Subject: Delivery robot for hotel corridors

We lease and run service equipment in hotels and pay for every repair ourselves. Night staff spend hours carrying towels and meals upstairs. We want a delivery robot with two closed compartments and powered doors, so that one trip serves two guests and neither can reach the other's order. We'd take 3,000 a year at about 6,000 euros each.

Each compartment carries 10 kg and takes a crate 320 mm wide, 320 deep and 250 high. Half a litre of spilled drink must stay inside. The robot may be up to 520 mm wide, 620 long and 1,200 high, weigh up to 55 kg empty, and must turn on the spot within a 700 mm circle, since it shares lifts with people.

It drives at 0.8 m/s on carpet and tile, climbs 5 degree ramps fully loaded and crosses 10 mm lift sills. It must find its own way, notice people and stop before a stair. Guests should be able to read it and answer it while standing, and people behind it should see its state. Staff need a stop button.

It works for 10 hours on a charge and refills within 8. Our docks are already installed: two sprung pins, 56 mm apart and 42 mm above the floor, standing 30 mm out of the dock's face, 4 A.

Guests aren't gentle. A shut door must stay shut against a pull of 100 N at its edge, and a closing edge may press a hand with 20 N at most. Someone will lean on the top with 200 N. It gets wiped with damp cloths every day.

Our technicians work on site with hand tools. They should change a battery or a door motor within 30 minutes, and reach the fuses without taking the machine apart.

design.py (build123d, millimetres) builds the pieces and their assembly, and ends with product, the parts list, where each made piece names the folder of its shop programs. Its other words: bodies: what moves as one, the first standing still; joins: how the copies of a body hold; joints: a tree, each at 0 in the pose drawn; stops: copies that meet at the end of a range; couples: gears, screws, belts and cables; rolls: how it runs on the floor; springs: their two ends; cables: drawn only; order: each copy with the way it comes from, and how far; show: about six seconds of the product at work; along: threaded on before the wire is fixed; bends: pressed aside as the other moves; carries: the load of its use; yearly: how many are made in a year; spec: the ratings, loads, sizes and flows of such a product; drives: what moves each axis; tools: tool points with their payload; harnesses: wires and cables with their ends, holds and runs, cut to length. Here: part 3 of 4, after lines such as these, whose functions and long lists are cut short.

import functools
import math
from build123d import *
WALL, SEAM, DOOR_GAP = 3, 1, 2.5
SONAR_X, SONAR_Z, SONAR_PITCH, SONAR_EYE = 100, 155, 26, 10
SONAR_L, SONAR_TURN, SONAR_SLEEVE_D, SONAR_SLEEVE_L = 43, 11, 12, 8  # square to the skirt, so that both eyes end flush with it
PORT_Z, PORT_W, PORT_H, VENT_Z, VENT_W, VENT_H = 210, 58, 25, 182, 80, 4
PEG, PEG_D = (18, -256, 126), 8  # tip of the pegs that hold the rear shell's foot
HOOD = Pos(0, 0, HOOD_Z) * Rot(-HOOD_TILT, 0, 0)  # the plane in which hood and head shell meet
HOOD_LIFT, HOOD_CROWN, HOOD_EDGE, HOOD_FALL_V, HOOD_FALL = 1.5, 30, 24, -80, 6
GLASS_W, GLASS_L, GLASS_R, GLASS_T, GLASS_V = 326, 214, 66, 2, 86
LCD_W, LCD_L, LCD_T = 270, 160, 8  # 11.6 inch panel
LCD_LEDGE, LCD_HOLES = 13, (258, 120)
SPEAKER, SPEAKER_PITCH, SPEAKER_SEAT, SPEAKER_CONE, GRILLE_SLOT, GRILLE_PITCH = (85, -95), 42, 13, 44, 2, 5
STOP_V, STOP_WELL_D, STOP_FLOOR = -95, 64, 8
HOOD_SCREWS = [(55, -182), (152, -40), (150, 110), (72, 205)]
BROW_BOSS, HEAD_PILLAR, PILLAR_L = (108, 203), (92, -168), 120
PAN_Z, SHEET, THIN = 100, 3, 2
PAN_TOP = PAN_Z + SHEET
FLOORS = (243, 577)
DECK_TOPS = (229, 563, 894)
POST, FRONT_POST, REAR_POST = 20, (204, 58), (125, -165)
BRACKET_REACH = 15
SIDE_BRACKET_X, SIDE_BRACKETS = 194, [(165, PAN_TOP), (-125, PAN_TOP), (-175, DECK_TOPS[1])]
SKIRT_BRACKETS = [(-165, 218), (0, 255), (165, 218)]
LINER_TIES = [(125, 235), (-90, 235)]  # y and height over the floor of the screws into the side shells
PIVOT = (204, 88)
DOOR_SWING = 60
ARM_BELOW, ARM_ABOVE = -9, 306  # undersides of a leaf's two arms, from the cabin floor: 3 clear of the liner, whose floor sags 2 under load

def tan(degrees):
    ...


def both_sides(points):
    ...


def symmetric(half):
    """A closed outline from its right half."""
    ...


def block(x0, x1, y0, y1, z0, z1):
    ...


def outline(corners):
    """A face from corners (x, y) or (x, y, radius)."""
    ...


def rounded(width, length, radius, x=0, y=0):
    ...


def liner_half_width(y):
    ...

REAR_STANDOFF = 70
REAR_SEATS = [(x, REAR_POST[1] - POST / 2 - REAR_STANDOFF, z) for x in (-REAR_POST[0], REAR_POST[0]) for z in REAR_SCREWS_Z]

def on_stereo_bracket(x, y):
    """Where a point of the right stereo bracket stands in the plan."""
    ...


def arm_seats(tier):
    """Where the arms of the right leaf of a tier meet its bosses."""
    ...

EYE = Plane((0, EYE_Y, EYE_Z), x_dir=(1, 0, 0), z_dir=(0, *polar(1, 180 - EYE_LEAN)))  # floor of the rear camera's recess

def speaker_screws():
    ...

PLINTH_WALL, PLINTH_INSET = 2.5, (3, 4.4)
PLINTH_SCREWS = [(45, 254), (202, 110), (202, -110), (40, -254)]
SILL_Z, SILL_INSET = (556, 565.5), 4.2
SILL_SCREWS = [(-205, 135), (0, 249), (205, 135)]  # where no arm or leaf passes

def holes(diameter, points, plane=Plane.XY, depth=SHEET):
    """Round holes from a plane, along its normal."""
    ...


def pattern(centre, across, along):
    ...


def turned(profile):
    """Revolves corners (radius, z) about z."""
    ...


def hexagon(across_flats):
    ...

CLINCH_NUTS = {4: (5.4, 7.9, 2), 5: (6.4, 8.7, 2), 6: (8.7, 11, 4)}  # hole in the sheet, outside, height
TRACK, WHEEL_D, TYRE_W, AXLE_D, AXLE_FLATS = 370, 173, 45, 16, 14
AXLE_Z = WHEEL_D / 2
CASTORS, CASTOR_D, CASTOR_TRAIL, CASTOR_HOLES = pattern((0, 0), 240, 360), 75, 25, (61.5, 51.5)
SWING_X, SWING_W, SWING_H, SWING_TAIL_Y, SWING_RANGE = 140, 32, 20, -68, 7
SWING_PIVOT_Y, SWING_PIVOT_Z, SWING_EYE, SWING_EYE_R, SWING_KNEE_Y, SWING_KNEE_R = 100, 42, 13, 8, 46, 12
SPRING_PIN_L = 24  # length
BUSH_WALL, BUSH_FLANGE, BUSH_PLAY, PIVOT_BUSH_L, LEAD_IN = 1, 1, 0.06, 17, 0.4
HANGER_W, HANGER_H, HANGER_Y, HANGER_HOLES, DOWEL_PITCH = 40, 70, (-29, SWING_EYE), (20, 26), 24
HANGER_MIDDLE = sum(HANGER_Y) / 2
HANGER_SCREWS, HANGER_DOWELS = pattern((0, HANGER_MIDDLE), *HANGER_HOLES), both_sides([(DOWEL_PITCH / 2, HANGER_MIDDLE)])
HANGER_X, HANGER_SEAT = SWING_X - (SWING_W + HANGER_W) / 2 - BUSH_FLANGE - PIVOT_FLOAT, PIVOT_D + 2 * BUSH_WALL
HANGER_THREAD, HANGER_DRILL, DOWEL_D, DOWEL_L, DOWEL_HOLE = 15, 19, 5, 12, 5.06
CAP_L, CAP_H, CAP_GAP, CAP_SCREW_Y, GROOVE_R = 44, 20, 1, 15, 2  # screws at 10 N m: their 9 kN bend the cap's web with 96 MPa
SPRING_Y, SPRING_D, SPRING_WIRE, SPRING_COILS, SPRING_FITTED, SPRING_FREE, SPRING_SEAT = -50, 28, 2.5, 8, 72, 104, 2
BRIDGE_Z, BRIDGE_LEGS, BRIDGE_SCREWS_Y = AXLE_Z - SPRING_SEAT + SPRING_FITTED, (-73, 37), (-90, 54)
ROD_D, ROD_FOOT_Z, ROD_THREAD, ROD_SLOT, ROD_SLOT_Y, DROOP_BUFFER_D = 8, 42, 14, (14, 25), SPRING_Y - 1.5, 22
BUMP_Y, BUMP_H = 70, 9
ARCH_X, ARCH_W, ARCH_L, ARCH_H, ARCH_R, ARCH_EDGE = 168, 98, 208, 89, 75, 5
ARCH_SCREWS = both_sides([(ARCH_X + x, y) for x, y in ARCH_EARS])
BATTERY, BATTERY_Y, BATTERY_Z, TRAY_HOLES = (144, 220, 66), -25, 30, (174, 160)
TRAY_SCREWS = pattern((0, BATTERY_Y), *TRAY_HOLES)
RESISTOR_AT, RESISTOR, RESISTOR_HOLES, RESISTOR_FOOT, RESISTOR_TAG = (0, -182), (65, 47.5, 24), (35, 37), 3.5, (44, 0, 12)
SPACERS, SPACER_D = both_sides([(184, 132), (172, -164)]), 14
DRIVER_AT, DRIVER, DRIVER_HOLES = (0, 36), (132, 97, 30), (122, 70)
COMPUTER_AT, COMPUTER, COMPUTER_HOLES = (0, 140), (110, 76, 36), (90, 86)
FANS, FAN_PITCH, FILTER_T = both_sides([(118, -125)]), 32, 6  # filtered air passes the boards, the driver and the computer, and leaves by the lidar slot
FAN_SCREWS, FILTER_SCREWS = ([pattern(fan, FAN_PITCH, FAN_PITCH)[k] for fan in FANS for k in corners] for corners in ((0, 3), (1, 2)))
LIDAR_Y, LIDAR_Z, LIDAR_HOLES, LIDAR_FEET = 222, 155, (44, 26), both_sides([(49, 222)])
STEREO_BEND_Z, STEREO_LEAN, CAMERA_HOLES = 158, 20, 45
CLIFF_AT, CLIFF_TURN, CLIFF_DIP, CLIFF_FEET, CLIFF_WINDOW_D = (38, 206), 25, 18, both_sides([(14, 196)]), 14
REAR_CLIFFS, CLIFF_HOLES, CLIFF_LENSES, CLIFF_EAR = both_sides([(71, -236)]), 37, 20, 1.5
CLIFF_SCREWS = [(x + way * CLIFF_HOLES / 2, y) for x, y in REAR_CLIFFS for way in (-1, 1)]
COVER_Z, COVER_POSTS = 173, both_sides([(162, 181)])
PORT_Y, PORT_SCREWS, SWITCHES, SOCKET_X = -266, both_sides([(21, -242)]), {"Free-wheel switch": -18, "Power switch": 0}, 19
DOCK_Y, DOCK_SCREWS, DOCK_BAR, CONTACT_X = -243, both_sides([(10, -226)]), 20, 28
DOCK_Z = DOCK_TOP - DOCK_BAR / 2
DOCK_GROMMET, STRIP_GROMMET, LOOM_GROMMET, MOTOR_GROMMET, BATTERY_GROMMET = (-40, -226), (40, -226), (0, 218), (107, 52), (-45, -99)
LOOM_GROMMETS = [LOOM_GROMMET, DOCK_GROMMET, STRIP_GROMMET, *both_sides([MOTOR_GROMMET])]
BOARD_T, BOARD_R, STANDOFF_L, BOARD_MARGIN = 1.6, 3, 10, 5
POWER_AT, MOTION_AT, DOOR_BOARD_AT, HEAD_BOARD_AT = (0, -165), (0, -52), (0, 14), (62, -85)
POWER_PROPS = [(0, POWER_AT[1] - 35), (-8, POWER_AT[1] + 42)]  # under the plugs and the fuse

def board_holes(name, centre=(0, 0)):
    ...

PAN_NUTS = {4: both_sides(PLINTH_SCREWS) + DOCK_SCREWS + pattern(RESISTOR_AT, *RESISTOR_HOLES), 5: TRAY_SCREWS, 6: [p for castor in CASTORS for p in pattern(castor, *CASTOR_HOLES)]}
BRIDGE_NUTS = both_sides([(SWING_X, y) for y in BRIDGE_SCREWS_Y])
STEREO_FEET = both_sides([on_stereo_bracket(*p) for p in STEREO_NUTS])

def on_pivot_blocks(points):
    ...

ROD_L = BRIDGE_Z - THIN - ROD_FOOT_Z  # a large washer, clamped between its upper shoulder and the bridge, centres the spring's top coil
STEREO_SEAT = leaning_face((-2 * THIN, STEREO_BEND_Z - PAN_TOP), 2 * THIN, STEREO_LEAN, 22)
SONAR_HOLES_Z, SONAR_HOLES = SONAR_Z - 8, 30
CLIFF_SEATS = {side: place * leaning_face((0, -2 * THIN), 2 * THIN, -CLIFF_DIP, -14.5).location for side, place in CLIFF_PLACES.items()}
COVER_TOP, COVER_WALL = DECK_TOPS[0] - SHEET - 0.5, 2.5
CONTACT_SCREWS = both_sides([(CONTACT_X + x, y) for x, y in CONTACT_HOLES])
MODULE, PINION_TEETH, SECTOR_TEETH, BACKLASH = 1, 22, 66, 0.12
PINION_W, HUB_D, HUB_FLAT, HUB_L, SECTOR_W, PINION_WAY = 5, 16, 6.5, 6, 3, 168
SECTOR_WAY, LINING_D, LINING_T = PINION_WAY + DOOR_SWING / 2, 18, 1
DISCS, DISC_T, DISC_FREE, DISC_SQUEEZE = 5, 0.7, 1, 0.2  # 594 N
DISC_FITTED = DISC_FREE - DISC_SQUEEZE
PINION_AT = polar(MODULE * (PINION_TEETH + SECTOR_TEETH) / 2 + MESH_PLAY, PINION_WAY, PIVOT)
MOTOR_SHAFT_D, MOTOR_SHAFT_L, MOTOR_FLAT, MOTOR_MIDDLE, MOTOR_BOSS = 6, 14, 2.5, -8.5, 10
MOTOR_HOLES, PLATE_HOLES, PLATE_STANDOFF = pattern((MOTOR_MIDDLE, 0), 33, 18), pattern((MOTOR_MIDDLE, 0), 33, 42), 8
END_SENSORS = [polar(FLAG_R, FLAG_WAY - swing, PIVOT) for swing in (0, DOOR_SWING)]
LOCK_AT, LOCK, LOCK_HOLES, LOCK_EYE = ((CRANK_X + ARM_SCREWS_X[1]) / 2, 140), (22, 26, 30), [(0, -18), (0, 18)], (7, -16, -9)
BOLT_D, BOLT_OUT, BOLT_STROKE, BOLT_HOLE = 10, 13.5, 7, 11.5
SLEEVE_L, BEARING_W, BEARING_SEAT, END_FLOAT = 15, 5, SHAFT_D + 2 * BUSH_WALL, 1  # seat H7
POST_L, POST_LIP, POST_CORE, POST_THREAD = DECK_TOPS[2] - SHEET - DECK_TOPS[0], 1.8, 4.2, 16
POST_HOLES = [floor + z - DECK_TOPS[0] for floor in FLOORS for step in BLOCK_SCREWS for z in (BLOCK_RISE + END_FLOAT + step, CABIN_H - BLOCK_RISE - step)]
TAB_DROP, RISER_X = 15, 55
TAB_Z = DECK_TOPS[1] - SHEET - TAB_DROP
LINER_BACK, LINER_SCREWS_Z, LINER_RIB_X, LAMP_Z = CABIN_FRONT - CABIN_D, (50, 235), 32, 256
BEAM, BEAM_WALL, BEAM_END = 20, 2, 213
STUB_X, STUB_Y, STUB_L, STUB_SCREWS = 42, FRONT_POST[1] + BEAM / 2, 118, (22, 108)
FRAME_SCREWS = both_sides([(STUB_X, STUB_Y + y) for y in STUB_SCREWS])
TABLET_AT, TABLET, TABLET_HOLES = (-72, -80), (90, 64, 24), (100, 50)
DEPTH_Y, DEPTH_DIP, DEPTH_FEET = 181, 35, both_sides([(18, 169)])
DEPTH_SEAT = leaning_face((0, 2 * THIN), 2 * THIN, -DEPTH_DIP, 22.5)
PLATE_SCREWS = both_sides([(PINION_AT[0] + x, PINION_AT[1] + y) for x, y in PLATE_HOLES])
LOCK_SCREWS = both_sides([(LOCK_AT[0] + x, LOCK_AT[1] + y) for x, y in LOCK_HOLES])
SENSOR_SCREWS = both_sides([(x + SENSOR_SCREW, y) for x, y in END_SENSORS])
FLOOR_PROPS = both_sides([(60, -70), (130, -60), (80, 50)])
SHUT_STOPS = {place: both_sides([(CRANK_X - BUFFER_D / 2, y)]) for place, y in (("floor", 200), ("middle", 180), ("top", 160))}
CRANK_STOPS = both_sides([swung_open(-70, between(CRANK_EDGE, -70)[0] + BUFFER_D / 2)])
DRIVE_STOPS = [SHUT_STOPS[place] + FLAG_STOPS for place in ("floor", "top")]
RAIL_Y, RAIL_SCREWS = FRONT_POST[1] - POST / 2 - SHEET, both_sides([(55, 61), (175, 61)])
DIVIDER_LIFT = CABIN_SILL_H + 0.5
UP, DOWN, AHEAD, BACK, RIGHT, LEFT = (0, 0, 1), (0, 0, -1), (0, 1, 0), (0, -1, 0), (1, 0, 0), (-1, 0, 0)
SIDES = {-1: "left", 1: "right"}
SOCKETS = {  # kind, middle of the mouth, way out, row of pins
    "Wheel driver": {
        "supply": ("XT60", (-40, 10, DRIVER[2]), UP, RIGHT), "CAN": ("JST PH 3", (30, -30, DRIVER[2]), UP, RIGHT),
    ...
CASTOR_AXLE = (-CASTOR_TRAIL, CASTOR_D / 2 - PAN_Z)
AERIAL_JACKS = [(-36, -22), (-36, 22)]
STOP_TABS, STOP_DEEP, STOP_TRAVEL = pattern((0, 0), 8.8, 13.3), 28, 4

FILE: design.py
def make_charging_socket():
    with BuildPart() as socket:
        turned([(0, -14), (6, -14), (6, 0), (6.9, 0), (6.9, 2), (3.15, 2), (3.15, -8), (1.2, -8), (1.2, 0), (0, 0)])
        add([block(-1.1, 1.1, y - 0.2, y + 0.2, -18.5, -13) for y in (0, -4)])
    return socket.part


def grommet(hole, bore, panel=SHEET):
    with BuildPart() as rubber:
        turned([(bore / 2, -2), (hole / 2 - 0.3, -2), (hole / 2 + 0.9, 0), (hole / 2, 0), (hole / 2, panel), (hole / 2 + 2, panel), (hole / 2 + 2, panel + 2, 1), (bore / 2, panel + 2)])
    return rubber.part


def make_bump_pad():
    with BuildPart() as pad:
        turned([(0, 0), (8, 0), (6.2, -BUMP_H, 1.5), (0, -BUMP_H)])
    return pad.part


def make_tie_mount():
    with BuildPart() as mount:
        extrude(rounded(16, 16, 2), 1.2)
        extrude(rounded(8, 6, 0), 4.5)
        add(block(-2.2, 2.2, -4, 4, 1.2, 3.2), mode=Mode.SUBTRACT)
    return mount.part


def make_slot_nut():
    """Its shoulders, on z = 0, bear under the slot's lips; the slot runs along x. A sprung ball on the slot's floor keeps it where it is put."""
    with BuildPart() as nut:
        extrude(Plane.YZ.offset(-5) * outline(symmetric([(2.9, 1), (2.9, 0), (5, 0), (5, -1.5), (3.1, -3.4)])), 15)
        with Locations((6.5, 0, -2.8)):
            Sphere(1.5)
        holes(5, [(0, 0)], Plane.XY.offset(-4), 6)
    return nut.part


PITCHES = {3: 0.5, 4: 0.7, 5: 0.8, 6: 1, 6.35: 0.706, 12: 1, 16: 1}


def standoff(size, across_flats, length, stud=0, depth=10):
    """Tapped from the top; a stud points down from z = 0."""
    corner, lead, relief = 0.59 * across_flats, 0.08 * across_flats, 1.5 * PITCHES[size]
    with BuildPart() as pillar:
        turned([(0, 0), (corner - lead, 0), (corner, lead), (corner, length - lead), (corner - lead, length), (0, length)])
        extrude(Rot(0, 0, 30) * hexagon(across_flats), length, mode=Mode.INTERSECT)
        holes(size, [(0, 0)], Plane.XY.offset(length - depth), depth)
        if stud:
            root, tip = size / 2 - 0.65 * PITCHES[size], 0.6 * PITCHES[size]
            turned([(0, 0), (root, 0), (root, -relief), (size / 2, -relief), (size / 2, tip - stud), (size / 2 - tip, -stud), (0, -stud)])
    return pillar.part


def nut(size, across_flats, height, collar=0):
    with BuildPart() as piece:
        extrude(hexagon(across_flats), height)
        if collar:
            add(Solid.make_cone(0.47 * across_flats, 0.4 * across_flats, collar, Plane.XY.offset(height)))
        holes(size, [(0, 0)], depth=height + collar)
    return piece.part


HEADS = {"ISO7380": {3: (5.7, 1.65, 2), 4: (7.6, 2.2, 2.5), 5: (9.5, 2.75, 3), 6: (10.5, 3.3, 4)}, "ISO4762": {6: (10, 6, 5)}, "ISO10642": {3: (6.72, 1.86, 2)}, "TAPPING": {3.5: (6.6, 2.9, 2.5)}}  # head diameter, height, key


def make_screw(standard, size, length):
    (across, high, key), r = HEADS[standard][size], size / 2
    head = {"ISO4762": [(r, 0), (across / 2, 0), (across / 2, high, 0.5)], "ISO10642": [(r, -high), (across / 2, 0)]}.get(standard, [(r, 0), (across / 2, 0), (across / 2, 0.55 * high, 0.5 * high), (0.24 * across, high)])
    tip = [(0.35, -length), (r, 2.8 - length)] if standard == "TAPPING" else [(0.78 * r, -length), (r, 0.12 * size - length)]
    with BuildPart() as piece:
        turned([(0, -length), *tip, *head, (0, head[-1][1])])
        extrude(Plane.XY.offset(head[-1][1]) * hexagon(key), -0.55 * high, mode=Mode.SUBTRACT)
    return piece.part


def clinch_nut(size):
    shank, outside, height = CLINCH_NUTS[size]
    with BuildPart() as piece:
        turned([(size / 2, -0.9), (shank / 2, -0.9), (shank / 2, 0), (outside / 2, 0), (outside / 2, height), (size / 2, height)])
    return piece.part


def make_insert():
    with BuildPart() as piece:
        turned([(2, -6), (2.5, -6), (2.5, 0), (2, 0)])
    return piece.part


def make_washer_screw(size, length):
    with BuildPart() as piece:
        extrude(Face(Wire.make_circle(1.5 * size)), 1)
        add(Pos(0, 0, 1) * make_screw("ISO7380", size, length))
    return piece.part


# ---------------------------------------------------------------- where each copy stands, and the order of assembly
HOOD_UP = tuple(Plane(HOOD).z_dir)
HOOD_DOWN = tuple(-Plane(HOOD).z_dir)
PLACES, BODIES, JOINS, JOINTS, STOPS, COUPLES, SPRINGS, DRIVES, WHEELS, ORDER = {}, {"frame": ["Chassis pan-1"]}, [], [], [], [], [], [], [], []


def at(point, z=UP, x=None):
    return Plane(point, x_dir=x or ((0, 1, 0) if abs(Vector(z).X) > 0.9 else (1, 0, 0)), z_dir=z).location


def put(piece, place, body=None, join=None):
    """Places a copy and returns its name. join: (other copy, kind)."""
    PLACES.setdefault(piece, []).append(place)
    copy = f"{piece}-{len(PLACES[piece])}"
    if body:
        BODIES.setdefault(body, []).append(copy)
    if join:
        JOINS.append([copy, *join])
    return copy


def fit(steps, names, way=UP, travel=80):
    steps.append({"put": [names] if isinstance(names, str) else names, **({"from": list(way), "travel": travel} if steps else {})})
    return names


def fit_group(steps, name, own_steps, way=UP, travel=120, path=None):
    steps += [{"group": name, "steps": own_steps}, {"put": ["@" + name], **({"path": path} if path else {"from": list(way), "travel": travel})}]


def screw_in(steps, kind, points, way, body=None, then=None):
    """Machine screws go in with thread locker, except those that touch ABS. then: the further way out, where a screw is led round a corner."""
    names, travel = [put(kind, at(p, way), body) for p in points], float(kind.rpartition("x")[2]) + 4
    steps.append({"put": names, **({"path": [list(Vector(way) * travel), list(then)]} if then else {"from": list(way), "travel": travel})})


def level(points, z):
    return [(x, y, z) for x, y in points]


def on_side(side, points):
    return [p for p in points if p[0] * side > 0]


def spot(place, x=0, y=0, z=0):
    return tuple((place * Pos(x, y, z)).position)


def hinge(name, on, point, axis, **more):
    JOINTS.append({"name": name, "type": "hinge", "on": on, "moves": name, "at": list(point), "axis": list(axis), **more})
    return name


def press_in(steps, piece, sheet, points, way):
    """Clinch nuts go in from the side on which they stand, standoffs through the sheet."""
    return fit(steps, [put(piece, at(p, way), join=(sheet, "press")) for p in points], Vector(way) * (1 if "nut" in piece else -1), 15)


def mount_board(steps, name, centre, sheet, far_face, way=1):
    """A board on four clinch standoffs, over its sheet or under it."""
    points, up = board_holes(name, centre), (0, 0, way)
    press_in(steps, "Board standoff", sheet, level(points, far_face), up)
    copy = fit(steps, put(name, at((*centre, far_face + way * STANDOFF_L), up, (way, 0, 0))), up)
    screw_in(steps, "Screw M3x6", level(points, far_face + way * (STANDOFF_L + BOARD_T)), up)
    return copy


def stick_mounts(steps, on, mounts, way):
    """mounts: for each tie its place on the surface and the way in which its bundle runs."""
    names = fit(steps, [put("Tie mount", at(point, way, along), join=(on, "glue")) for point, along in mounts.values()], way, 20)
    TIES.update({name: {"tie": copy, "at": list(Vector(point) + Vector(way) * TIE_RISE), "along": list(along)} for copy, (name, (point, along)) in zip(names, mounts.items())})


TIES, CORDS, TIE_RISE, TIE_SLOT, ARCH_TIE_Z = {}, [], 8, 2.2, 22
PAN_MOUNTS = {
    "drive supply": (-66, -52, AHEAD), "between boards": (60, -98, RIGHT), "rear cliffs": (96, -180, AHEAD),
    "left middle": (-83.5, -15, AHEAD), "right rear": (83.5, -66, AHEAD), "right middle": (83.5, 15, AHEAD), "right front": (HANGER_X, SWING_PIVOT_Y + HANGER_MIDDLE, AHEAD),
    "right sonar": (70, 196, RIGHT), "left sonar": (-66, 204, AHEAD)}
SENSOR_MOUNTS = {f"{hand} sensors": (side * 92, 20, RIGHT) for side, hand in SIDES.items()}
LOCK_MOUNTS = {f"{hand} lock": (side * 14, FRONT_POST[1], AHEAD) for side, hand in SIDES.items()}
BEAM_MOUNTS = {**LOCK_MOUNTS, "camera": (-62, FRONT_POST[1], AHEAD)}
DECK_MOUNTS = [
    {**SENSOR_MOUNTS, **LOCK_MOUNTS, "trunk": (0, -70, AHEAD), "data": (-62, -110, AHEAD)},
    {**SENSOR_MOUNTS, "trunk": (0, -50, AHEAD), "notch": (0, -125, AHEAD)}]
CORD_GUIDES = [[(84, -30, 0), (84, -165, 0)], [(LOCK_AT[0] + LOCK_EYE[0], FRONT_POST[1], BEAM), (138, -30, 0), (138, -140, 0)]]  # x, y and height on the deck
LINER_MOUNTS = {f"{kind} {name}": (x, z) for kind, x in (("power", RISER_X), ("data", -RISER_X)) for name, z in (("foot", 30), ("middle", 145), ("top", 260))}

def lay_out_drive_unit(side, swing):
    """A side's shaft, block, arm and motor are built on the bench and lifted under the pan as one. Returns the arm."""
    hand, x, out, steps, bearing = SIDES[side], side * SWING_X, (side, 0, 0), [], []
    wheel, hub = hinge(hand + " wheel", swing, (side * TRACK / 2, 0, AXLE_Z), LEFT), at((side * TRACK / 2, 0, AXLE_Z), out)
    shaft = fit(steps, put("Pivot shaft", at((x - side * SWING_W / 2, SWING_PIVOT_Y, SWING_PIVOT_Z), out), swing))
    hanger = fit(bearing, put("Pivot block", Pos(side * HANGER_X, SWING_PIVOT_Y, PAN_Z)))
    for way in (-1, 1):
        fit(bearing, put("Pivot bush", at((side * HANGER_X + way * HANGER_W / 2, SWING_PIVOT_Y, SWING_PIVOT_Z), (way, 0, 0)), join=(hanger, "press")), (way, 0, 0), 25)
    fit(bearing, [put("Dowel", Pos(*p, PAN_TOP - DOWEL_L), join=(hanger, "press")) for p in on_side(side, on_pivot_blocks(HANGER_DOWELS))], UP, 20)
    fit_group(steps, hand + " pivot block", bearing, out)
    arm = fit(steps, put("Swing arm", Pos(x, 0, AXLE_Z), swing), out)
    pin = fit(steps, put("Spring pin", Pos(x, SWING_PIVOT_Y, SWING_PIVOT_Z + SPRING_PIN_L / 2), swing, (arm, "press")))
    JOINS.append([pin, shaft, "press"])
    motor = fit(steps, [put("Hub motor stator", hub, swing), put("Hub motor rotor", hub, wheel), put("Tyre", hub, wheel)])
    fit(steps, put("Clamp cap", at((x, 0, AXLE_Z + CAP_GAP), DOWN), swing, (motor[0], "clamp")))
    screw_in(steps, "Cap screw M6x40", [(x, y, AXLE_Z + CAP_GAP + CAP_H) for y in (-CAP_SCREW_Y, CAP_SCREW_Y)], UP, swing)
    DRIVES.append({"joint": wheel, "by": motor[:2], "rated": 6, "peak": 18, "speed": round(math.degrees(800 / AXLE_Z))})  # 0.8 m/s
    WHEELS.append([wheel, motor[2]])
    fit_group(ORDER, hand + " drive unit", steps, DOWN, 200)
    screw_in(ORDER, "Screw M6x16", level(on_side(side, on_pivot_blocks(HANGER_SCREWS)), PAN_TOP), UP)
    return arm


def lay_out_running_gear():
    pan = fit(ORDER, put("Chassis pan", Pos(0, 0, PAN_Z)))
    for size, points in PAN_NUTS.items():
        press_in(ORDER, f"Clinch nut M{size}", pan, level(points, PAN_TOP), UP)
    press_in(ORDER, "Clinch nut M6", pan, level(BRIDGE_NUTS, PAN_Z), DOWN)
    fit(ORDER, [put("Board support", Pos(*p, PAN_TOP), join=(pan, "glue")) for p in POWER_PROPS], UP, 20)
    mount_board(ORDER, "Power board", POWER_AT, pan, PAN_Z)
    mount_board(ORDER, "Motion board", MOTION_AT, pan, PAN_Z)
    fit(ORDER, [*(put("Loom grommet", Pos(*p, PAN_Z)) for p in LOOM_GROMMETS), put("Battery grommet", Pos(*BATTERY_GROMMET, PAN_Z))], UP, 20)
    for x, y in CASTORS:
        name, axle = f"{'front' if y > 0 else 'rear'} {SIDES[x / abs(x)]} castor", (x, y + CASTOR_AXLE[0], CASTOR_D / 2)
        wheel = hinge(name + " wheel", hinge(name, "frame", (x, y, PAN_Z - 10), UP), axle, (-1, 0, 0))
        unit = fit(ORDER, [put("Castor plate", Pos(x, y, PAN_Z)), put("Castor fork", Pos(x, y, PAN_Z), name), put("Castor wheel", at(axle, (1, 0, 0)), wheel)], DOWN)
        screw_in(ORDER, "Screw M6x10", level(pattern((x, y), *CASTOR_HOLES), PAN_Z - 2.5), DOWN)
        WHEELS.append([wheel, unit[2]])
    pads = fit(ORDER, [put("Bump pad", Pos(side * SWING_X, BUMP_Y, PAN_Z), join=(pan, "glue")) for side in SIDES], DOWN)
    for (side, hand), pad in zip(SIDES.items(), pads):
        x = side * SWING_X
        swing = hinge(hand + " suspension", "frame", (side * HANGER_X, SWING_PIVOT_Y, SWING_PIVOT_Z), RIGHT, range=[-SWING_RANGE, SWING_RANGE])
        arm = lay_out_drive_unit(side, swing)
        spring = fit(ORDER, put("Suspension spring", Pos(x, SPRING_Y, BRIDGE_Z - SPRING_FITTED)))
        steps = []
        fit(steps, put("Guide rod", Pos(x, SPRING_Y, ROD_FOOT_Z)))
        fit(steps, put("Washer M6", Pos(x, SPRING_Y, ROD_FOOT_Z + ROD_L)), UP, 20)
        fit(steps, put("Spring bridge", Pos(x, 0, BRIDGE_Z)))
        fit(steps, put("Lock nut M6", Pos(x, SPRING_Y, BRIDGE_Z + SHEET)))
        fit_group(ORDER, hand + " spring bridge", steps, UP, 150)
        screw_in(ORDER, "Screw M6x10", [(x, y, PAN_TOP + SHEET) for y in BRIDGE_SCREWS_Y], UP)
        buffer = fit(ORDER, put("Droop buffer", Pos(x, SPRING_Y, ROD_FOOT_Z)), DOWN, 25)
        fit(ORDER, put("Washer M6", Pos(x, SPRING_Y, ROD_FOOT_Z - THIN)), DOWN, 20)
        fit(ORDER, put("Lock nut M6", at((x, SPRING_Y, ROD_FOOT_Z - THIN), DOWN)), DOWN, 20)
        STOPS.extend({"joint": swing, "at": angle, "between": [arm, rubber]} for angle, rubber in ((-SWING_RANGE, pad), (SWING_RANGE, buffer)))
        SPRINGS.append({"copy": spring, "from": ["frame", [x, SPRING_Y, BRIDGE_Z]], "to": [swing, [x, SPRING_Y, BRIDGE_Z - SPRING_FITTED]]})
        arch = fit(ORDER, put("Wheel arch", at((side * ARCH_X, 0, PAN_TOP), UP, (side, 0, 0))), UP, 120)
        screw_in(ORDER, "Screw M3x6", level(on_side(side, ARCH_SCREWS), PAN_TOP + THIN), UP)
        seat = (side * (ARCH_X - ARCH_W / 2 + ARCH_TIE_Z * tan(1)), MOTOR_GROMMET[1], PAN_TOP + ARCH_TIE_Z)
        stick_mounts(ORDER, arch, {hand + " motor": (seat, (side * tan(1), 0, 1))}, tuple(Vector(-side, 0, tan(1)).normalized()))


STEREO_X, STEREO_Y = on_stereo_bracket(0, 0)
STEREO_PLACES = {side: Pos(side * STEREO_X, STEREO_Y, PAN_TOP) * Rot(0, 0, -side * SONAR_TURN) for side in SIDES}
CONTACT_Y, RING_SEAT, RING_T = DOCK_Y - DOCK_BAR, 2.4, 0.8


def lay_out_base_electrics():
    steps = []
    fit(steps, put("Battery tray", Pos(0, BATTERY_Y, BATTERY_Z - SHEET)))
    pack = fit(steps, put("Battery", Pos(0, BATTERY_Y, BATTERY_Z)))
    fit(steps, put("Battery pad", Pos(0, 0, BATTERY_Z + BATTERY[2]), join=(pack, "glue")))
    fit_group(ORDER, "battery", steps, DOWN)
    screw_in(ORDER, "Screw M5x8", level(TRAY_SCREWS, PAN_Z - SHEET), DOWN)
    stick_mounts(ORDER, "Chassis pan-1", {name: ((x, y, PAN_TOP), along) for name, (x, y, along) in PAN_MOUNTS.items()}, UP)
    for unit, centre, screws in (("Wheel driver", DRIVER_AT, DRIVER_HOLES), ("Navigation computer", COMPUTER_AT, COMPUTER_HOLES)):
        fit(ORDER, put(unit, Pos(*centre, PAN_TOP)))
        screw_in(ORDER, "Screw M3x6", level(pattern(centre, *screws), PAN_TOP + SHEET), UP)
    fit(ORDER, [put("Fan", Pos(*fan, PAN_TOP)) for fan in FANS])
    screw_in(ORDER, "Screw M3x14", level(FAN_SCREWS, PAN_TOP + 10), UP)
    fit(ORDER, [put("Fan filter", at((*fan, PAN_Z), DOWN)) for fan in FANS], DOWN)
    screw_in(ORDER, "Screw M3x6", level(FILTER_SCREWS, PAN_Z - SHEET), DOWN)
    fit(ORDER, put("Brake resistor", at((*RESISTOR_AT, PAN_Z), DOWN)), DOWN)  # on thermal paste: the pan is its heat sink
    screw_in(ORDER, "Screw M4x8", level(pattern(RESISTOR_AT, *RESISTOR_HOLES), PAN_Z - RESISTOR_FOOT), DOWN)
    steps = []
    fit(steps, put("Lidar bracket", Pos(0, LIDAR_Y, LIDAR_Z - THIN)))
    fit(steps, put("Lidar", Pos(0, LIDAR_Y, LIDAR_Z)))
    screw_in(steps, "Screw M3x6", level(pattern((0, LIDAR_Y), *LIDAR_HOLES), LIDAR_Z - THIN), DOWN)
    fit_group(ORDER, "lidar", steps)
    screw_in(ORDER, "Screw M3x6", level(LIDAR_FEET, PAN_TOP + THIN), UP)
    for side, place in STEREO_PLACES.items():
        steps, seat, sonar = [], place * STEREO_SEAT.location, place * at((0, 0, SONAR_Z - PAN_TOP), AHEAD, LEFT)
        ahead, sight = Plane(sonar).z_dir, Plane(seat).z_dir
        press_in(steps, "Clinch nut M4", fit(steps, put("Stereo bracket", place)), level(on_side(side, STEREO_FEET), PAN_TOP + THIN), UP)
        eyes = fit(steps, put("Sonar", sonar), ahead)
        screw_in(steps, "Screw M3x6", [spot(sonar, way * SONAR_HOLES / 2, SONAR_HOLES_Z - SONAR_Z, -THIN) for way in (-1, 1)], -ahead)
        fit(steps, [put("Sonar sleeve", sonar * Pos(way * SONAR_PITCH / 2, 0, SONAR_L - SONAR_SLEEVE_L), join=(eyes, "press")) for way in (-1, 1)], ahead, 12)
        fit(steps, put("Stereo camera", seat * Rot(0, 0, 90 - 90 * side)), sight)
        screw_in(steps, "Screw M3x6", [spot(seat, way * CAMERA_HOLES / 2, 0, -THIN) for way in (-1, 1)], -sight)
        fit_group(ORDER, SIDES[side] + " sensors", steps)
    screw_in(ORDER, "Screw M4x8", level(STEREO_FEET, PAN_Z), DOWN)
    steps = []
    fit(steps, put("Cliff bracket", Pos(0, 0, PAN_Z)))
    for seat in (Pos(0, 0, PAN_Z) * seat for seat in CLIFF_SEATS.values()):
        fit(steps, put("Cliff sensor", seat * Rot(180, 0, 0)), Plane(seat).z_dir)
        screw_in(steps, "Screw M3x6", [spot(seat, way * CLIFF_HOLES / 2, 0, CLIFF_EAR) for way in (-1, 1)], Plane(seat).z_dir)
    fit_group(ORDER, "cliff sensors", steps, DOWN)
    screw_in(ORDER, "Screw M3x6", level(CLIFF_FEET, PAN_Z - THIN), DOWN)
    fit(ORDER, [put("Cliff sensor", at((*p, PAN_Z), UP, LEFT)) for p in REAR_CLIFFS], DOWN)
    screw_in(ORDER, "Screw M3x6", level(CLIFF_SCREWS, PAN_Z - CLIFF_EAR), DOWN)
    steps = []
    bracket = fit(steps, put("Port bracket", Pos(0, PORT_Y, PAN_TOP)))
    fit(steps, [*(put(name, at((x, PORT_Y, PORT_Z), BACK, DOWN), join=(bracket, "snap")) for name, x in SWITCHES.items()), put("Charging socket", at((SOCKET_X, PORT_Y, PORT_Z), BACK))], BACK, 30)
    fit(steps, put("Socket nut", at((SOCKET_X, PORT_Y + THIN, PORT_Z), AHEAD)), AHEAD, 30)
    fit(steps, [put("Peg grommet", at((x, PORT_Y, z), AHEAD)) for x, y, z in both_sides([PEG])], AHEAD, 20)
    fit_group(ORDER, "service port", steps)
    screw_in(ORDER, "Screw M3x6", level(PORT_SCREWS, PAN_TOP + THIN), UP)
    front, rear = fit(ORDER, [put("Front plinth", Location()), put("Rear plinth", Location())], DOWN, 120)
    screw_in(ORDER, "Screw M4x8", level(both_sides(PLINTH_SCREWS), PAN_Z - PLINTH_WALL), DOWN)
    steps = []
    fit(steps, put("Contact block", at((0, DOCK_Y, DOCK_Z), BACK)))
    for side, hand in SIDES.items():  # one nut clamps the stud in the copper and two the lead's ring, so that no plastic is in either joint
        contact, x = [], side * CONTACT_X
        fit(contact, put("Dock contact", at((x, CONTACT_Y, DOCK_Z), BACK)))
        screw_in(contact, "Countersunk screw M3x30", [(x, CONTACT_Y - SHEET, DOCK_Z)], BACK)
        for y in (CONTACT_Y, DOCK_Y, DOCK_Y + RING_SEAT + RING_T):
            fit(contact, put("Nut M3", at((x, y, DOCK_Z), AHEAD)), AHEAD)
        fit_group(steps, hand + " dock contact", contact, BACK, 40)
    screw_in(steps, "Countersunk screw M3x12", [(x, CONTACT_Y - SHEET, DOCK_Z) for x, y in CONTACT_SCREWS], BACK)
    fit(steps, put("Dock bracket", Pos(0, DOCK_Y, PAN_Z)), AHEAD)
    screw_in(steps, "Screw M4x16", [(x, DOCK_Y + SHEET, DOCK_Z) for x, y in DOCK_SCREWS], AHEAD)
    fit_group(ORDER, "dock contacts", steps, DOWN)
    screw_in(ORDER, "Screw M4x8", level(DOCK_SCREWS, PAN_Z - SHEET), DOWN)
    fit(ORDER, put("Front collision strip", Location(), join=(front, "glue")), AHEAD, 300)
    fit(ORDER, put("Rear collision strip", Location(), join=(rear, "glue")), BACK, 300)
    fit(ORDER, [put("Cover standoff", Pos(*p, PAN_TOP)) for p in COVER_POSTS])
    fit(ORDER, put("Lidar cover", Location()))
    screw_in(ORDER, "Screw M3x6", level(COVER_POSTS, COVER_Z + COVER_WALL), UP)


def door_name(tier, side):
    return f"{('lower', 'upper')[tier]} {SIDES[side]} door"


def lock_name(tier, side):
    return door_name(tier, side).replace("door", "lock")


def gear_face(tier):
    """The height of the deck's face on which a tier's gears run, and the way from it into the cabin."""
    return (DECK_TOPS[2] - SHEET, -1) if tier else (DECK_TOPS[0], 1)


def toward(side, degrees):
    return side * math.cos(math.radians(degrees)), math.sin(math.radians(degrees)), 0


BUFFERS, ARMS = {}, {}


def sleeve_stops(steps, pillars, points, way):
    """Stretches a rubber buffer over each pillar."""
    names = fit(steps, [put("Door buffer", at(p, way), join=(pillar, "press")) for p, pillar in zip(points, pillars)], way, 12)
    BUFFERS.update(zip(points, names))


def press_stops(steps, deck, points, face, way):
    sleeve_stops(steps, press_in(steps, "Deck standoff", deck, level(points, face - way * SHEET), (0, 0, way)), level(points, face), (0, 0, way))


def lay_out_door_motor(steps, tier, side):
    """A motor goes onto the finished tower, turned a little about its shaft until the teeth enter."""
    (face, way), door, drive = gear_face(tier), door_name(tier, side), []
    inward, outward, centre = (0, 0, way), (0, 0, -way), (side * PINION_AT[0], PINION_AT[1], face - way * (PLATE_STANDOFF + THIN))
    pinion, fixed, flat = hinge(door + " pinion", "frame", centre, (0, 0, -side)), at(centre, inward, (side, 0, 0)), toward(side, PINION_WAY - 180)
    teeth = at(centre, inward, flat) * Pos(0, 0, MOTOR_SHAFT_L - PINION_W)
    motor = fit(drive, [put("Door motor", fixed), put("Door motor shaft", at(centre, inward, flat), pinion)])
    fit(drive, put("Motor plate", fixed), inward)
    screw_in(drive, "Screw M3x6", [spot(fixed, x, y, THIN) for x, y in MOTOR_HOLES], inward)
    fit(drive, put("Door pinion", teeth, pinion), inward)
    fit(drive, put("Set screw", at(spot(teeth, HUB_FLAT, 0, -HUB_L / 2), flat, UP), pinion), flat, 8)
    fit_group(steps, door + " motor", drive, outward, 30)
    screw_in(steps, "Screw M3x6", level(on_side(side, PLATE_SCREWS), centre[2]), outward)
    # 1 N m and 10 rpm through 3 : 1, and no more than the clutch passes. The worm, which locks itself, holds an open leaf
    DRIVES.append({"joint": door, "by": motor, "rated": 1.8, "peak": 1.8, "speed": 20, "brake": True})


def lay_out_lock(steps, tier, side, deck):
    """A leaf's bolt, and its release cord, which ends behind the deck."""
    (face, way), name = gear_face(tier), lock_name(tier, side)
    outward, back = (0, 0, -way), face - way * SHEET
    place = at((side * LOCK_AT[0], LOCK_AT[1], back), (0, 0, way), (side, 0, 0))
    JOINTS.append({"name": name, "type": "slide", "on": "frame", "moves": name, "at": list(place.position), "axis": list(outward), "range": [0, BOLT_STROKE]})
    lock = fit(steps, [put("Door lock", place), put("Lock bolt", place, name)], outward)
    screw_in(steps, "Screw M3x6", level(on_side(side, LOCK_SCREWS), back - way * THIN), outward)
    DRIVES.append({"joint": name, "by": lock, "rated": 3, "peak": 5, "speed": 50})
    seats = [Vector(side * x, y, back - way * z) for x, y, z in CORD_GUIDES[tier]]
    fit(steps, [put("Tie mount", at(p, outward), join=(deck if p.Z == back else "Head beam-1", "glue")) for p in seats], outward, 20)
    eyes = [Vector(spot(place, LOCK_EYE[0], side * way * LOCK_EYE[1], LOCK_EYE[2])), *(p + Vector(outward) * TIE_SLOT for p in seats)]
    tail = [eyes[-1].X, -188, back - 50]
    CORDS.append({"d": 1.5, "finish": "red plastic", "through": [*(["frame", list(p), list(BACK)] for p in eyes), ["frame", [tail[0], -176, eyes[-1].Z], list(BACK)], ["frame", tail, list(DOWN)]]})


def lay_out_head_frame(steps):
    frame = []
    beam = fit(frame, put("Head beam", Pos(0, FRONT_POST[1], DECK_TOPS[2])))
    fit(frame, [put("Beam stub", Pos(x, STUB_Y, DECK_TOPS[2]), join=(beam, "weld")) for x in (-STUB_X, STUB_X)], AHEAD)  # MIG, dressed flush underneath
    fit_group(steps, "head frame", frame)
    screw_in(steps, "Screw M4x8", level(FRAME_SCREWS, DECK_TOPS[2] - SHEET), DOWN)
    stick_mounts(steps, beam, {name + " 1": ((x, y, DECK_TOPS[2] + BEAM), along) for name, (x, y, along) in BEAM_MOUNTS.items()}, UP)


def lay_out_drive_deck(tier):
    """A deck with the stops, two locks, four end sensors and the door board."""
    (face, way), steps = gear_face(tier), []
    inward, outward, back = (0, 0, way), (0, 0, -way), face - way * SHEET
    deck = fit(steps, put(("Lower deck", "Top deck")[tier], Pos(0, 0, min(face, back))))
    if tier:
        press_in(steps, "Clinch nut M4", deck, level(DEPTH_FEET, face), DOWN)
    else:
        press_in(steps, "Deck standoff", deck, level(FLOOR_PROPS, back), UP)
    press_in(steps, "Motor standoff", deck, level(PLATE_SCREWS, face), outward)
    press_stops(steps, deck, DRIVE_STOPS[tier], face, way)
    mount_board(steps, "Door board", DOOR_BOARD_AT, deck, face, -way)
    if tier:
        lay_out_head_frame(steps)
    for side in SIDES:
        lay_out_lock(steps, tier, side, deck)
        fit(steps, [put("End sensor", at((side * x, y, back), inward, (side, 0, 0))) for x, y in END_SENSORS], outward)
        screw_in(steps, "Screw M3x6", level(on_side(side, SENSOR_SCREWS), back - way * SHEET), outward)
        door, stops = door_name(tier, side), level(on_side(side, DRIVE_STOPS[tier]), face)
        STOPS.extend({"joint": door, "at": angle, "between": [ARMS[door], BUFFERS[p]]} for angle, p in zip((0, DOOR_SWING), stops))
    stick_mounts(steps, deck, {f"{name} {tier}": ((x, y, back), along) for name, (x, y, along) in DECK_MOUNTS[tier].items()}, outward)
    return steps, deck


def lay_out_door(tower, tier, side):
    (face, way), hand, steps = gear_face(tier), SIDES[side], []
    x, y = side * PIVOT[0], PIVOT[1]
    door = hinge(door_name(tier, side), "frame", (x, y, FLOORS[tier]), (0, 0, -side), range=[0, DOOR_SWING], after={lock_name(tier, side): BOLT_STROKE})
    ends = {inward: at((x, y, FLOORS[tier] + z), (0, 0, inward), (inward, 0, 0)) for inward, z in ((1, ARM_BELOW + SHEET), (-1, ARM_ABOVE))}
    shaft = fit(steps, put("Door shaft", ends[way], door))
    for inward, end in ends.items():
        outward = (0, 0, -inward)
        bearing, seat = [], end * Pos(0, 0, SLEEVE_L + BUSH_FLANGE + END_FLOAT * (inward > 0))
        holder = fit(bearing, put("Bearing block", seat))
        fit(bearing, put("Door bush", at(seat.position, outward), join=(holder, "press")), outward, 20)
        fit_group(steps, f"{door} {'foot' if inward > 0 else 'head'} bearing", bearing, outward)
        fit(steps, put("Spacer sleeve", end, door), outward)
    end, outward = ends[-way], (0, 0, way)
    fit(steps, put(f"Middle {SIDES[-side * way]} arm", end * Pos(0, 0, -SHEET), door, (shaft, "press")), outward)
    screw_in(steps, "Screw M5x12", [spot(end, z=-SHEET)], outward, door)
    end, outward = ends[way], (0, 0, -way)
    ARMS[door] = fit(steps, put(f"{('Bottom', 'Top')[tier]} {hand} arm", Pos(spot(end, z=-SHEET * (not tier))), door, (shaft, "press")), outward)
    fit(steps, put("Friction washer", at(spot(end, z=-SHEET), outward), door), outward)
    stack = at(spot(end, z=-SHEET - LINING_T - SECTOR_W), outward)
    sector = fit(steps, put("Door sector", at(stack.position, (0, 0, way), toward(side, SECTOR_WAY)), door), outward)
    fit(steps, put("Disc spring", stack, door), outward)
    fit(steps, put("Washer M4", stack * Pos(0, 0, DISCS * DISC_FITTED), door), outward)
    fit(steps, put("Lock nut M4", stack * Pos(0, 0, DISCS * DISC_FITTED + 1), door), outward)
    fit_group(tower, door, steps, path=[[2.5 * side, 0, 0], [0, 300, 0]])
    seats = [(side * FRONT_POST[0], FRONT_POST[1] - POST / 2, DECK_TOPS[0] + z) for z in POST_HOLES[4 * tier:4 * tier + 4]]
    screw_in(tower, "Screw M5x30", seats, BACK)
    COUPLES.append({"follows": door + " pinion", "drive": door, "ratio": -SECTOR_TEETH / PINION_TEETH, "between": [sector.replace("sector", "pinion"), sector]})


def lay_out_crank_stops(tower):
    """The open stops on the middle deck are screwed on, since a door shaft can't come out past them."""
    for piece, z, way in (("Upper crank stop", DECK_TOPS[1], UP), ("Lower crank stop", DECK_TOPS[1] - SHEET, DOWN)):
        for (side, hand), point in zip(SIDES.items(), level(CRANK_STOPS, z)):
            steps = []
            sleeve_stops(steps, [fit(steps, put(piece, at(point, way)))], [point], way)
            fit_group(tower, f"{hand} {piece.lower()}", steps, path=[[0, 0, -9]] * (way == DOWN) + [[40 * side, 0, 0]])


def slot_nuts(points, way):
    """Nuts behind points on the posts' faces."""
    return [put("Slot nut", at(Vector(p) - Vector(way) * POST_LIP, way, UP)) for p in points]


DEPTH_PLACE = Pos(0, DEPTH_Y, DECK_TOPS[2])


def lay_out_tower():
    tower = []
    deck = fit(tower, put("Middle deck", Pos(0, 0, DECK_TOPS[1] - SHEET)))
    press_in(tower, "Deck standoff", deck, level(FLOOR_PROPS, DECK_TOPS[1] - SHEET), UP)
    press_stops(tower, deck, SHUT_STOPS["floor"], DECK_TOPS[1], 1)
    press_stops(tower, deck, SHUT_STOPS["middle"], DECK_TOPS[1] - SHEET, -1)
    for side in SIDES:
        press_in(tower, "Clinch nut M5", deck, [(side * (REAR_POST[0] - POST / 2 - SHEET), REAR_POST[1], TAB_Z)], (-side, 0, 0))
    fit(tower, put("Cross rail", at((0, RAIL_Y, DECK_TOPS[1] - SHEET), AHEAD, LEFT)), DOWN)
    screw_in(tower, "Screw M3x6", level(RAIL_SCREWS, DECK_TOPS[1]), UP)
    fit(tower, [put(name, Pos(*p, DECK_TOPS[0])) for name, centre in (("Front post", FRONT_POST), ("Rear post", REAR_POST)) for p in both_sides([centre])], UP, 400)
    for points, way in ((both_sides([FRONT_POST]), AHEAD), *(([(side * REAR_POST[0], REAR_POST[1])], (side, 0, 0)) for side in SIDES)):  # bolts through the posts set the deck's height
        screw_in(tower, "Screw M5x30", [Vector(p) + Vector(way) * POST / 2 for p in level(points, TAB_Z)], way)
    backs = [both_sides([(REAR_POST[0], LINER_BACK - WALL, floor + z) for z in LINER_SCREWS_Z]) for floor in FLOORS]
    studs = [(x, y + REAR_STANDOFF, z) for x, y, z in REAR_SEATS]
    fit(tower, slot_nuts(sum(backs, []), AHEAD) + slot_nuts(studs, BACK), UP, POST_L)
    for tier, (floor, points, way) in enumerate(zip(FLOORS, backs, (AHEAD, UP))):
        liner = fit(tower, put("Cabin liner", Pos(0, 0, floor)), way, 450)
        screw_in(tower, "Screw M5x8", [(x, LINER_BACK, z) for x, y, z in points], AHEAD)
        fit(tower, put("Cabin lamp", at((0, LINER_BACK, floor + LAMP_Z), AHEAD), join=(liner, "glue")), AHEAD, 30)
        fit(tower, put("Cabin sill", Pos(0, 0, floor), join=(liner, "glue")), AHEAD)
        tower.append({"put": [put("Divider", at((-WALL / 2, 0, floor), RIGHT), join=(liner, "rests"))], "path": [[0, 0, DIVIDER_LIFT], [0, 420, 0]]})
        stick_mounts(tower, liner, {f"{name} {tier}": ((x, LINER_BACK - WALL, floor + z), UP) for name, (x, z) in LINER_MOUNTS.items()}, BACK)
    for tier in (0, 1):
        for side in SIDES:
            lay_out_door(tower, tier, side)
    lay_out_crank_stops(tower)
    fit(tower, put("Tier sill", Location()), AHEAD, 200)
    screw_in(tower, "Screw M3x6", level(SILL_SCREWS, SILL_Z[1]), UP)
    steps, deck = lay_out_drive_deck(0)
    fit(steps, [put("Deck spacer", Pos(*p, PAN_TOP)) for p in SPACERS], DOWN)
    screw_in(steps, "Screw M6x16", level(SPACERS, DECK_TOPS[0]), UP)
    fit_group(tower, "lower deck", steps, DOWN)
    screw_in(tower, "Screw M5x16", level(both_sides([FRONT_POST, REAR_POST]), DECK_TOPS[0] - SHEET), DOWN)
    steps, deck = lay_out_drive_deck(1)
    top, seat, camera = DECK_TOPS[2], DEPTH_PLACE * DEPTH_SEAT.location, []
    mount_board(steps, "Head board", HEAD_BOARD_AT, deck, top - SHEET)
    fit(steps, put("Screen computer", Pos(*TABLET_AT, top)))
    screw_in(steps, "Screw M3x6", level(pattern(TABLET_AT, *TABLET_HOLES), top + SHEET), UP)
    fit(steps, [put("Aerial", Pos(*TABLET_AT, top) * Pos(*p, TABLET[2] + 1)) for p in AERIAL_JACKS])
    fit(camera, put("Depth bracket", DEPTH_PLACE))
    fit(camera, put("Stereo camera", seat * Rot(0, 0, 180)), DEPTH_SEAT.z_dir)
    screw_in(camera, "Screw M3x6", [spot(seat, way * CAMERA_HOLES / 2, 0, -THIN) for way in (-1, 1)], -DEPTH_SEAT.z_dir)
    fit_group(steps, "depth camera", camera)
    screw_in(steps, "Screw M4x8", level(DEPTH_FEET, top + THIN), UP)
    fit(steps, put("Camera visor", Location(), join=(deck, "glue")), AHEAD)
    fit_group(tower, "top deck", steps)
    screw_in(tower, "Screw M5x16", both_sides([(*FRONT_POST, top + BEAM_WALL), (*REAR_POST, top)]), UP)
    for tier in (0, 1):
        for side in SIDES:
            lay_out_door_motor(tower, tier, side)
    fit(tower, [put("Rear standoff", at(p, BACK)) for p in studs], BACK)
    fit_group(ORDER, "tower", tower, UP, 200)
    screw_in(ORDER, "Screw M6x16", level(SPACERS, PAN_Z), DOWN)


def lay_out_head():
    head, hood = [], []
    shell = fit(head, put("Head shell", Location()))
    pillars = level(both_sides([HEAD_PILLAR]), DECK_TOPS[2] + PILLAR_L)
    fit(head, [put("Insert M4", at(p, DOWN), join=(shell, "press")) for p in pillars], DOWN, 15)
    fit(head, put("Rear window", EYE.location, join=(shell, "glue")), EYE.z_dir, 30)
    fit(head, put("Rear camera", EYE.offset(-WALL).location, join=(shell, "glue")), -EYE.z_dir, 20)
    fit(head, put("LED strip", Location(), join=(shell, "glue")), -Plane(HOOD).y_dir, 220)
    fit(head, put("Light band", HOOD, join=(shell, "glue")), HOOD_UP)
    cover, glass, well = fit(hood, put("Hood", HOOD)), HOOD * Pos(0, GLASS_V, HOOD_CROWN), HOOD * Pos(0, STOP_V, STOP_FLOOR)
    fit(hood, put("Touchscreen", glass), HOOD_UP)
    screw_in(hood, "Screw M3x6", [spot(glass, u, v, -LCD_T - WALL) for u, v in pattern((0, 0), *LCD_HOLES)], HOOD_DOWN)
    fit(hood, put("Screen bezel", glass * Pos(0, 0, -GLASS_T), join=(cover, "glue")), HOOD_UP)
    fit(hood, [put("Speaker", HOOD * at(p, DOWN)) for p in level(both_sides([SPEAKER]), SPEAKER_SEAT)], HOOD_DOWN)
    screw_in(hood, "Tapping screw 3.5x13", [spot(HOOD, u, v, SPEAKER_SEAT - SHEET) for u, v in speaker_screws()], HOOD_DOWN)
    fit(hood, put("Top cover", HOOD, join=(cover, "glue")), HOOD_UP)
    JOINTS.append({"name": "stop button", "type": "slide", "on": "frame", "moves": "stop button", "at": list(spot(well, z=5)), "axis": list(HOOD_DOWN), "range": [0, STOP_TRAVEL]})  # it is released by a twist
    button = fit(hood, [put("Stop button", well), put("Stop head", well, "stop button")], HOOD_UP)
    JOINTS[-1]["holds_by"] = button
    fit(hood, put("Stop nut", well * Pos(0, 0, 2 - WALL)), HOOD_DOWN)
    fit(hood, put("Stop contacts", well), HOOD_DOWN)
    fit_group(head, "hood", hood, HOOD_UP)
    screw_in(head, "Tapping screw 3.5x13", [spot(HOOD, u, v, -WALL) for u, v in both_sides(HOOD_SCREWS)], HOOD_DOWN)
    fit(head, [put("Head pillar", at(p, DOWN)) for p in pillars], DOWN, 20)
    fit_group(ORDER, "head", head, UP, 200)
    screw_in(ORDER, "Screw M4x8", level(both_sides([HEAD_PILLAR]), DECK_TOPS[2] - SHEET), DOWN, then=(0, -150, -60))
    screw_in(ORDER, "Tapping screw 3.5x13", level(both_sides([BROW_BOSS]), DECK_TOPS[2] - SHEET), DOWN)


def hang_shell(name, way, feet):
    """Screws the brackets to a shell in a jig, slides it on, and screws them down from below."""
    steps, way = [], Vector(way)
    fit(steps, put(name, Location()))
    for k, foot in enumerate(feet, 1):
        bracket = []
        press_in(bracket, "Clinch nut M4", fit(bracket, put("Shell bracket", at(foot, UP, tuple(way)))), [Vector(foot) + Vector(0, 0, THIN) - way * BRACKET_REACH], UP)
        fit_group(steps, f"{name.lower()} bracket {k}", bracket, -way, 80)
    screw_in(steps, "Tapping screw 3.5x13", [Vector(p) + Vector(0, 0, BRACKET_REACH) - way * THIN for p in feet], -way)
    fit_group(ORDER, name.lower(), steps, way, 150)
    for z in sorted({p[2] for p in feet}):
        screws = [Vector(p) - Vector(0, 0, SHEET) - way * BRACKET_REACH for p in feet if p[2] == z]
        screw_in(ORDER, "Screw M4x8", screws, DOWN, then=z > PAN_TOP and (-80 * way.X, -120, 0))

def lay_out_shells():
    for side, hand in SIDES.items():
        hang_shell(hand.capitalize() + " side shell", (side, 0, 0), [(side * SIDE_BRACKET_X, y, z) for y, z in SIDE_BRACKETS])
        seats, inward, out = [Vector(side * (liner_half_width(y - 6) - WALL), y, floor + z) for floor in FLOORS for y, z in LINER_TIES], Vector(-side, 0, 0), (-60 * side, 400, 0)
        ORDER.append({"put": [put("Washer M4", at(p, inward)) for p in seats], "path": [list(inward * 5), list(out)]})
        screw_in(ORDER, "Tapping screw 3.5x13", [p + inward for p in seats], inward, then=out)
    lay_out_head()
    hang_shell("Front skirt", AHEAD, level(SKIRT_BRACKETS, PAN_TOP))
    fit(ORDER, put("Rear shell", Location()), BACK, 150)  # its four screws open the way to the fuses, the battery's plug and the locks' cords
    screw_in(ORDER, "Black screw M5x10", [(x, y - WALL, z) for x, y, z in REAR_SEATS], BACK)


def hang_leaves():
    """The painted leaves go on last."""
    doors = [(door_name(tier, side), side, arm_seats(tier)) for tier in (0, 1) for side in SIDES]
    for door, side, seats in doors:
        steps = []
        leaf = fit(steps if side > 0 else ORDER, put(door.capitalize(), Location(), door), AHEAD)
        if side > 0:
            fit(steps, put(door.replace("right door", "door lip").capitalize(), Location(), door, (leaf, "glue")), LEFT, 10)
            fit_group(ORDER, door + " leaf", steps, AHEAD)
    fit(ORDER, [put("Tapping screw 3.5x13", at((side * x, y - SHEET, z), BACK), door) for door, side, seats in doors for x, y, z in seats], BACK, 14)


lay_out_running_gear()
lay_out_base_electrics()
lay_out_tower()
lay_out_shells()
hang_leaves()


# ---------------------------------------------------------------- wiring
# Rails, all from the power board:
#   BATTERY    25.2 V from the pack, main fuse 20 A, with a shunt that counts charge and discharge
#   DRIVE      25.2 V behind two stop relays in series, 12 A rated, and the driver set to 20 A at most: wheel driver, which feeds the hub motors and their encoders
#   +12V_DOOR  3 A converter behind the stop relays: door boards, which feed the door motors, locks, Hall encoders, end sensors and cabin lamps
#   +12V_BASE  3 A converter behind the power switch, off at rest: navigation computer (lidar and stereo cameras on USB), fans.
#              The screen computer holds WAKE low for a rest, and lets it go at a touch or an order
#   +12V_HEAD  3 A converter behind the power switch: motion board (sonars, cliff sensors, collision strips), relay coils, head board (speakers, light band),
#              screen computer (touchscreen and two cameras on USB)
#   DOCK and SOCKET charge with 4 A through diodes and a switch. They also feed the board's controller, which alone closes that switch, at 0 to 45 C in the pack.
# Each 12 V rail has a 3 A fuse, and no wire under AWG24. One contact of the stop button tells the motion board to brake; the other feeds the relays' coils,
# which a capacitor holds in for the half second that braking takes. A dropped relay puts the brake resistor across DRIVE: the loaded robot creeps down
# 5 degrees at 0.4 m/s (12 W), and a push at 0.8 m/s gives 10 A, 47 W. Staff open the free-wheel switch to push it home; it doesn't start until that is shut.
# It draws 80 W driving, 52 W waiting and 13 W at rest: 54 W if it drives half the time and waits a fifth. At rest the dock fills the pack in 6.6 hours.
HARNESSES, COLOURS = [], ("yellow", "green", "blue", "white", "orange", "brown", "violet", "grey")
POWER, MOTION, HEAD = "Power board-1", "Motion board-1", "Head board-1"
STRIP_PLUG = (-22, 214, 122)


def end(copy, kind, point, out, row=RIGHT, **more):
    """A plug or wire end, given in the coordinates of its piece."""
    piece, _, number = copy.rpartition("-")
    place = PLACES[piece][int(number) - 1]
    out, row = (list(Vector(spot(place, *way)) - place.position) for way in (out, row))
    return {"on": copy, "by": kind, "at": list(spot(place, *point)), "out": out, "row": row, **more}


def socket(copy, name="", **more):
    return end(copy, *SOCKETS[copy.rpartition("-")[0]][name], **more)


def header(copy, ref, **more):
    return {"board": copy, "ref": ref, **more}


def inline(mate, point, out):
    return {"by": "JST PH 2", "at": list(point), "out": list(out), "row": list(RIGHT), "mates": mate}


def wires(first, second, nets, size="AWG26", amps=0.1, start=1):
    """Pin to pin, from pin start of the first end on. A dash leaves a pin out."""
    def colour(k, net):
        return "black" if net.startswith("GND") else "red" if net[0] == "+" or net in ("BATTERY", "DRIVE", "DOCK", "SOCKET") else COLOURS[k]
    return [[net, f"{first}.{start + k}", f"{second}.{k + 1}", f"{size} {colour(k, net)}", amps] for k, net in enumerate(nets.split()) if net != "-"]


def harness(name, after, ends, runs, wires=(), cables=(), forks=None):
    stations = [item for run in runs for item in (run["via"] if isinstance(run, dict) else run) if isinstance(item, str)]
    holds = {**{tie: TIES[tie] for tie in stations if tie in TIES}, **{fork: {"at": list(point), "along": list(along)} for fork, (point, along) in (forks or {}).items()}}
    HARNESSES.append({"name": name, "after": after, "ends": ends, "holds": holds, "runs": runs, "wires": list(wires), "cables": list(cables)})


def link(name, after, first, second, way, *about, cover=None):
    harness(name, after, {"a": first, "b": second}, [covered(cover, "a", *way, "b") if cover else ["a", *way, "b"]], wires("a", "b", *about))


def patch(name, after, first, second, way, kind="USB cable", amps=0.5):
    harness(name, after, {"a": first, "b": second}, [["a", *way, "b"]], cables=[{"kind": kind, "d": 3.6, "from": "a", "to": "b", "amps": amps}])


def covered(cover, *way):
    return {"via": list(way), "cover": cover}


def riser(kind):
    return [f"{kind} foot 0", 117, f"{kind} middle 0", 117, f"{kind} top 0", 106, f"{kind} foot 1", 117, f"{kind} middle 1", 117, f"{kind} top 1"]
